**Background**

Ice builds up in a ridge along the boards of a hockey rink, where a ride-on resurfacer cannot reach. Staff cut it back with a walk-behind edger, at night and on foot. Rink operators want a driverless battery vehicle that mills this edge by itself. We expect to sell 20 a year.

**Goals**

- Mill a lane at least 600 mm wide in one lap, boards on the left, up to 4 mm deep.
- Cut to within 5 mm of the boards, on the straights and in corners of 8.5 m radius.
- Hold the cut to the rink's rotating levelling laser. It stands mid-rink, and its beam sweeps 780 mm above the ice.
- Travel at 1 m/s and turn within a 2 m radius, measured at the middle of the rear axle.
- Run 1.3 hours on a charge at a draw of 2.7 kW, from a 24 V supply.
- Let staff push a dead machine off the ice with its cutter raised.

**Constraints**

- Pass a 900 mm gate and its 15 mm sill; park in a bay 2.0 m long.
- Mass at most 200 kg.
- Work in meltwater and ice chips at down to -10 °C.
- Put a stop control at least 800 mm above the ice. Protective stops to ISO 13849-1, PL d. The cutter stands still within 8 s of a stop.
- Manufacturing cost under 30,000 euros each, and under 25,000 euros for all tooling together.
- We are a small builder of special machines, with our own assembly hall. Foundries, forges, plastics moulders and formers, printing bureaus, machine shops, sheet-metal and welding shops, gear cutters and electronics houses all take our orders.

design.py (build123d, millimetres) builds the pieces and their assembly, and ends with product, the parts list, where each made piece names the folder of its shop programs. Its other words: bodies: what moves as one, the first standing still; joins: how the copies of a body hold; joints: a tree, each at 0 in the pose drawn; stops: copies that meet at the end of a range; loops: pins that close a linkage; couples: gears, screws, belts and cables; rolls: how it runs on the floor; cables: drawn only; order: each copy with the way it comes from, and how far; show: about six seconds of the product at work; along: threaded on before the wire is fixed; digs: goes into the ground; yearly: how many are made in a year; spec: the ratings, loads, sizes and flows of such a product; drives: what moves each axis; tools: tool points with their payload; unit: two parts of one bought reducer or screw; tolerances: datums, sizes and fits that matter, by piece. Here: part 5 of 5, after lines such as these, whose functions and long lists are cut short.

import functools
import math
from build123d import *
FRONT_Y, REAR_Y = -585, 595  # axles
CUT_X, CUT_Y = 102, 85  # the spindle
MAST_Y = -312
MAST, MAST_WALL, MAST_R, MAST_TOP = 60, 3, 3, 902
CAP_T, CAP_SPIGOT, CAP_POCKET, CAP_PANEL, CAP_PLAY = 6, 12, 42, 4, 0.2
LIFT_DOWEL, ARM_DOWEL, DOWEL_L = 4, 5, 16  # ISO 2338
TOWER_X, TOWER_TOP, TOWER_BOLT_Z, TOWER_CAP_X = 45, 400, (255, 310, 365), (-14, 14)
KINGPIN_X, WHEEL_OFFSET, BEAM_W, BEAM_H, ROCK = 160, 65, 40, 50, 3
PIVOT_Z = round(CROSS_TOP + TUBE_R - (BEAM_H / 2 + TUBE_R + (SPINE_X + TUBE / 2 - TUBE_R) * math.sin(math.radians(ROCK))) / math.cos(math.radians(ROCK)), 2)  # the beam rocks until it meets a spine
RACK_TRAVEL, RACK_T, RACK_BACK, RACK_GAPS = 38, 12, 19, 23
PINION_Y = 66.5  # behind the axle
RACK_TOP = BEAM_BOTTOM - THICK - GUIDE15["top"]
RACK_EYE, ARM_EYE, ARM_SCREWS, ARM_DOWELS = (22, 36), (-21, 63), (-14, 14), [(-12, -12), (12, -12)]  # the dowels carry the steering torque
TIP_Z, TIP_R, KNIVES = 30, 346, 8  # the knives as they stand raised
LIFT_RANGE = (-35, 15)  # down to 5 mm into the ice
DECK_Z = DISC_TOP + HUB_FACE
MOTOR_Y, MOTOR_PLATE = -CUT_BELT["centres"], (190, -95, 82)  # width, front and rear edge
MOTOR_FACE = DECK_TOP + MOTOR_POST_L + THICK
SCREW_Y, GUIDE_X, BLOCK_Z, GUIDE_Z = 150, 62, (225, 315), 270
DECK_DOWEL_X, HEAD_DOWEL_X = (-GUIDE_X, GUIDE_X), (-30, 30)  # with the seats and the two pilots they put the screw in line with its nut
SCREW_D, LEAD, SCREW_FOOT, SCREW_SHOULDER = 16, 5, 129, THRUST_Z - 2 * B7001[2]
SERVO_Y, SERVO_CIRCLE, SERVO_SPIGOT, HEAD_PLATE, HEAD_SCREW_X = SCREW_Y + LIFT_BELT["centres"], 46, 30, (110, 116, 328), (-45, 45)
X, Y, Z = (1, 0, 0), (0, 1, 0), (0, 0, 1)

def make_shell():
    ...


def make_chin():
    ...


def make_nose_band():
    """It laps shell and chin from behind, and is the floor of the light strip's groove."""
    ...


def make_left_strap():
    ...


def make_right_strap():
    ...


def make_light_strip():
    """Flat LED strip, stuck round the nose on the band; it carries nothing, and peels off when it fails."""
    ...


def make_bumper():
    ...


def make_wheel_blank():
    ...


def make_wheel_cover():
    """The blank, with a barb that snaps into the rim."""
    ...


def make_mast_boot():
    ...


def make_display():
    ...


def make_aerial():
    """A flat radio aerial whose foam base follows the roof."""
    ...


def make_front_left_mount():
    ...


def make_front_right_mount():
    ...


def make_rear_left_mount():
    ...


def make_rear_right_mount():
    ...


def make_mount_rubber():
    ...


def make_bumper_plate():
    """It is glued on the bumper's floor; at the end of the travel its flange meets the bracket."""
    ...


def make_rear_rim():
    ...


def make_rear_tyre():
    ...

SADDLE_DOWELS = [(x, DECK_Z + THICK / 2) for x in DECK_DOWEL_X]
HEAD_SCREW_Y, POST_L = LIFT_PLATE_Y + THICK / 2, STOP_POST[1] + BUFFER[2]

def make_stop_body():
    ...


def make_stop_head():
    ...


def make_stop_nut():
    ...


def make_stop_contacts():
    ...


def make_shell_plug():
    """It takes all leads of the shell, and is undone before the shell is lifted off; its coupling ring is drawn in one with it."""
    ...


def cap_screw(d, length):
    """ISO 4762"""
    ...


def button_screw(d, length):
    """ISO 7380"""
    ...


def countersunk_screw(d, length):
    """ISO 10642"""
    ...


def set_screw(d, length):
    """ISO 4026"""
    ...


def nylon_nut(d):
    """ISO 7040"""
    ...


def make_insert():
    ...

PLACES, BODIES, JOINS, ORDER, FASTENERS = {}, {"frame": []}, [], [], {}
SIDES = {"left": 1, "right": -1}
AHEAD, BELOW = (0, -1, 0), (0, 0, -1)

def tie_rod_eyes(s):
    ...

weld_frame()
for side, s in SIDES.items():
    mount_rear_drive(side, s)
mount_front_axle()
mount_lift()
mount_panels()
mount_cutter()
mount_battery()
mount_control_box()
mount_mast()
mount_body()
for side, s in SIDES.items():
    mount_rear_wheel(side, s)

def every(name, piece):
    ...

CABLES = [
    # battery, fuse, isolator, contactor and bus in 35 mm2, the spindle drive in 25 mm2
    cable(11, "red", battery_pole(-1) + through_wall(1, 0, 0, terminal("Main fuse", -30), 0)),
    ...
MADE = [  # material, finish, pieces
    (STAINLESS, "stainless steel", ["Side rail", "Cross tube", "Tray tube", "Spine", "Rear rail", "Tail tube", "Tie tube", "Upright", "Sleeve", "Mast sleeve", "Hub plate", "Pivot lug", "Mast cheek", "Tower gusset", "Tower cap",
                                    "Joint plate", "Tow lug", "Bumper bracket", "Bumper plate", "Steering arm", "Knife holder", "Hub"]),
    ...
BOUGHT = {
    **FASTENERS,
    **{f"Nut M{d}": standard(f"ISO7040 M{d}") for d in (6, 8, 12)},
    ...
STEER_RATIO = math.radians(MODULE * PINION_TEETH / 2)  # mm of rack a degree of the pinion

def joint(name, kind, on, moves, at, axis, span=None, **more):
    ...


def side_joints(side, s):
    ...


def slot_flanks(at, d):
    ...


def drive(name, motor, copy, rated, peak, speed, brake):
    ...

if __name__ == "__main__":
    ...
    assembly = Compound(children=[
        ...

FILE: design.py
        *every("Stop button", make_stop_body()),  # Stop button
        *every("Stop mushroom", make_stop_head()),  # Stop mushroom
        *every("Stop nut", make_stop_nut()),  # Stop nut
        *every("Stop contacts", make_stop_contacts()),  # Stop contacts
        *every("Nut M8", nylon_nut(8)),  # Nut M8
        *every("Shell", make_shell()),  # Shell
        *every("Front left mount", make_front_left_mount()),  # Front left mount
        *every("Insert", make_insert()),  # Insert
        *every("Mount rubber", make_mount_rubber()),  # Mount rubber
        *every("Front right mount", make_front_right_mount()),  # Front right mount
        *every("Rear left mount", make_rear_left_mount()),  # Rear left mount
        *every("Rear right mount", make_rear_right_mount()),  # Rear right mount
        *every("Light strip", make_light_strip()),  # Light strip
        *every("Chin", make_chin()),  # Chin
        *every("Nose band", make_nose_band()),  # Nose band
        *every("Left strap", make_left_strap()),  # Left strap
        *every("Right strap", make_right_strap()),  # Right strap
        *every("Wheel blank", make_wheel_blank()),  # Wheel blank
        *every("Mast boot", make_mast_boot()),  # Mast boot
        *every("Aerial", make_aerial()),  # Aerial
        *every("Display", make_display()),  # Display
        *every("Shell plug", make_shell_plug()),  # Shell plug
        *every("Bumper", make_bumper()),  # Bumper
        *every("Bumper plate", make_bumper_plate()),  # Bumper plate
        *every("Rear rim", make_rear_rim()),  # Rear rim
        *every("Rear tyre", make_rear_tyre()),  # Rear tyre
        *every("Wheel cover", make_wheel_cover()),  # Wheel cover
        *every("Button screw M4x8", button_screw(4, 8)),  # Button screw M4x8
        *every("Button screw M4x10", button_screw(4, 10)),  # Button screw M4x10
        *every("Button screw M5x12", button_screw(5, 12)),  # Button screw M5x12
        *every("Button screw M6x12", button_screw(6, 12)),  # Button screw M6x12
        *every("Button screw M6x16", button_screw(6, 16)),  # Button screw M6x16
        *every("Button screw M6x20", button_screw(6, 20)),  # Button screw M6x20
        *every("Button screw M8x25", button_screw(8, 25)),  # Button screw M8x25
        *every("Button screw M10x25", button_screw(10, 25)),  # Button screw M10x25
        *every("Cap screw M3x6", cap_screw(3, 6)),  # Cap screw M3x6
        *every("Cap screw M4x16", cap_screw(4, 16)),  # Cap screw M4x16
        *every("Cap screw M4x20", cap_screw(4, 20)),  # Cap screw M4x20
        *every("Cap screw M5x10", cap_screw(5, 10)),  # Cap screw M5x10
        *every("Cap screw M5x12", cap_screw(5, 12)),  # Cap screw M5x12
        *every("Cap screw M5x16", cap_screw(5, 16)),  # Cap screw M5x16
        *every("Cap screw M5x20", cap_screw(5, 20)),  # Cap screw M5x20
        *every("Cap screw M5x25", cap_screw(5, 25)),  # Cap screw M5x25
        *every("Cap screw M5x35", cap_screw(5, 35)),  # Cap screw M5x35
        *every("Cap screw M5x55", cap_screw(5, 55)),  # Cap screw M5x55
        *every("Cap screw M6x16", cap_screw(6, 16)),  # Cap screw M6x16
        *every("Cap screw M6x25", cap_screw(6, 25)),  # Cap screw M6x25
        *every("Cap screw M6x30", cap_screw(6, 30)),  # Cap screw M6x30
        *every("Cap screw M6x100", cap_screw(6, 100)),  # Cap screw M6x100
        *every("Cap screw M8x20", cap_screw(8, 20)),  # Cap screw M8x20
        *every("Cap screw M8x22", cap_screw(8, 22)),  # Cap screw M8x22
        *every("Cap screw M8x25", cap_screw(8, 25)),  # Cap screw M8x25
        *every("Cap screw M8x30", cap_screw(8, 30)),  # Cap screw M8x30
        *every("Cap screw M8x45", cap_screw(8, 45)),  # Cap screw M8x45
        *every("Cap screw M8x85", cap_screw(8, 85)),  # Cap screw M8x85
        *every("Cap screw M8x90", cap_screw(8, 90)),  # Cap screw M8x90
        *every("Cap screw M10x20", cap_screw(10, 20)),  # Cap screw M10x20
        *every("Cap screw M10x55", cap_screw(10, 55)),  # Cap screw M10x55
        *every("Countersunk screw M3x8", countersunk_screw(3, 8)),  # Countersunk screw M3x8
        *every("Countersunk screw M10x25", countersunk_screw(10, 25)),  # Countersunk screw M10x25
        *every("Set screw M4x6", set_screw(4, 6)),  # Set screw M4x6
        *every("Set screw M5x6", set_screw(5, 6)),  # Set screw M5x6
        *every("Set screw M6x8", set_screw(6, 8)),  # Set screw M6x8
    ])

product = {
    "name": "LENA driverless ice milling robot",
    "yearly": 20,
    "pieces": {**{name: {"folder": name.lower().replace(" ", "_"), "material": material, "finish": finish} for material, finish, names in MADE for name in names}, **BOUGHT},
    "bodies": BODIES,
    "joins": JOINS,
    "joints": [
        joint("rock", "hinge", "frame", "beam", (0, FRONT_Y, PIVOT_Z), Y, [-ROCK, ROCK], holds_by="load"),  # it swings freely, and the ice under both wheels sets it
        joint("steering", "hinge", "beam", "pinion", (0, FRONT_Y + PINION_Y, RACK_TOP), Z, [-RACK_TRAVEL / STEER_RATIO, RACK_TRAVEL / STEER_RATIO]),
        joint("rack", "slide", "beam", "rack", (0, FRONT_Y, RACK_TOP), X, [-RACK_TRAVEL, RACK_TRAVEL]),
        *[one for side, s in SIDES.items() for one in side_joints(side, s)],
        joint("lift", "slide", "frame", "carriage", (CUT_X, CUT_Y + SCREW_Y, DECK_Z), Z, LIFT_RANGE),
        joint("ball screw", "hinge", "frame", "ball screw", (CUT_X, CUT_Y + SCREW_Y, SCREW_SHOULDER), Z),
        joint("lift rotor", "hinge", "frame", "lift rotor", (CUT_X, CUT_Y + SERVO_Y, TOWER_TOP), Z),
        joint("spindle", "hinge", "carriage", "spindle", (CUT_X, CUT_Y, DECK_Z), BELOW),
        joint("cutter rotor", "hinge", "carriage", "cutter rotor", (CUT_X, CUT_Y + MOTOR_Y, MOTOR_FACE), BELOW),
        joint("stop", "slide", "frame", "mushroom", (0, MAST_Y, MAST_TOP + CAP_T), BELOW, [0, 5], holds_by=["Stop mushroom-1", "Stop button-1"]),
    ],
    "stops": [
        *[{"joint": "rock", "at": at, "between": ["Front beam-1", spine]} for at, spine in ((-ROCK, "Spine-1"), (ROCK, "Spine-2"))],
        *[{"joint": "lift", "at": at, "between": ["Saddle-1", "Buffer-1"]} for at in LIFT_RANGE],
    ],
    "loops": [{"between": [f"{side} tie rod", f"{side} knuckle"], "at": tuple(tie_rod_eyes(s)[1]), "axis": Z} for side, s in SIDES.items()],
    "couples": [
        {"follows": "rack", "drive": "steering", "ratio": STEER_RATIO, "between": ["Rack-1", "Pinion-1"]},
        {"follows": "ball screw", "drive": "lift", "ratio": -360 / LEAD, "between": ["Ball screw-1", "Ball nut-1"], "unit": True},
        {"follows": "lift rotor", "drive": "ball screw", "between": ["Servo pulley-1", "Screw pulley-1"], "belt": "Lift belt-1"},
        {"follows": "cutter rotor", "drive": "spindle", "between": ["Motor pulley-1", "Spindle pulley-1"], "belt": "Cutter belt-1"},
    ],
    "drives": [
        drive("left wheel", "Wheel motor", 1, 25, 60, 450, True),
        drive("right wheel", "Wheel motor", 2, 25, 60, 450, True),
        drive("steering", "Steering motor", 1, 15, 30, 170, False),
        drive("lift", "Lift motor", 1, 680, 2000, 10, True),
        drive("spindle", "Cutter motor", 1, 14.8, 30, 7500, True),  # the brake stops the disc in 6 s
    ],
    "tools": [{"on": "Cutter disc-1", "at": (CUT_X, CUT_Y, TIP_Z), "payload_kg": 0}],
    "rolls": {"along": AHEAD, "wheels": [[f"{side} wheel", f"Rear tyre-{k + 1}"] for k, side in enumerate(SIDES)] + [[f"{side} front wheel", f"Front tyre-{k + 1}"] for k, side in enumerate(SIDES)]},
    "digs": [f"Knife-{k + 1}" for k in range(KNIVES)],
    # Supply rails
    #   24 V, 200 A (400 A for 10 s): battery > 200 A slow fuse > isolator > contactor > bus block > the five drives, in 35 mm2; all loads together take 139 A, and 280 A at their peaks
    #   24 V, 40 A: charging socket > charge relay > the 40 A fuse beside the main fuse > battery; the socket is dead until the isolator is on and a plug bridges its pilot contact
    #   24 V, 8 A: from ahead of the contactor > control fuse > converter, and on from its input to the controller board (contactor coil, limit switches, light strip)
    #     and to the safety controller (radars, bumper switches, stop receiver, charge relay, and the four brakes)
    #   12 V, 5 A: converter > computer > laser receiver, display and both sonars
    # Loads
    #   cutter motor, 95 A (190 A peak): spindle drive, three 25 mm2 leads, and one cable for Hall sensors and brake
    #   left and right wheel motor, 13 A (30 A peak), with encoder and brake: servo drives 1 and 2, one orange cable each
    #   lift motor, 6 A (18 A peak), with encoder and brake: servo drive 3, orange cable
    #   steering motor, 4 A, with encoder: servo drive 4, black cable
    #   limit switches: inputs "low" and "high" of the board; light strip: its output "light"; aerial: the computer's radio; light strip, display and aerial pass the shell's plug
    # Stop circuit, in the yellow cables
    #   inputs of the safety controller, each on two channels that are tested for shorts: stop button (one contact a channel), stop receiver, three radars, two bumper switches; and the charging socket's pilot
    #   the radars' fields cover the way that the robot goes while the disc runs down; the left one's ends at the boards
    #   any of them takes the torque off all five drives and cuts the brakes' supply, so that the brakes fall shut even while the coasting cutter feeds the bus
    #   it also opens the board's input "stop", which lies in series with the contactor's coil
    #   nothing starts again until the contactor's mirror contact has shown it open and the reset button is pressed
    "cables": CABLES,
    "order": ORDER,
    "tolerances": {"Steering arm": slot_flanks(ARM_DOWELS[1], ARM_DOWEL), "Saddle": slot_flanks(SADDLE_DOWELS[1], LIFT_DOWEL), "Head plate": slot_flanks((HEAD_DOWEL_X[1], HEAD_SCREW_Y), LIFT_DOWEL)},
    "show": [
        {"light": True, "seconds": 0.5},
        {"move": {"steering": 110}, "seconds": 0.7},
        {"move": {"steering": -110}, "seconds": 1},
        {"move": {"steering": 0, "lift": -31, "spindle": 720}, "seconds": 1.3},
        {"move": {"roll": 900, "spindle": 3600}, "seconds": 2.5, "steady": True},
        {"move": {"lift": 0, "spindle": 3960}, "seconds": 1},
    ],
    "spec": {"grams": 160000, "volts": 24, "watts": 2700, "run_hours": 1.3},
}
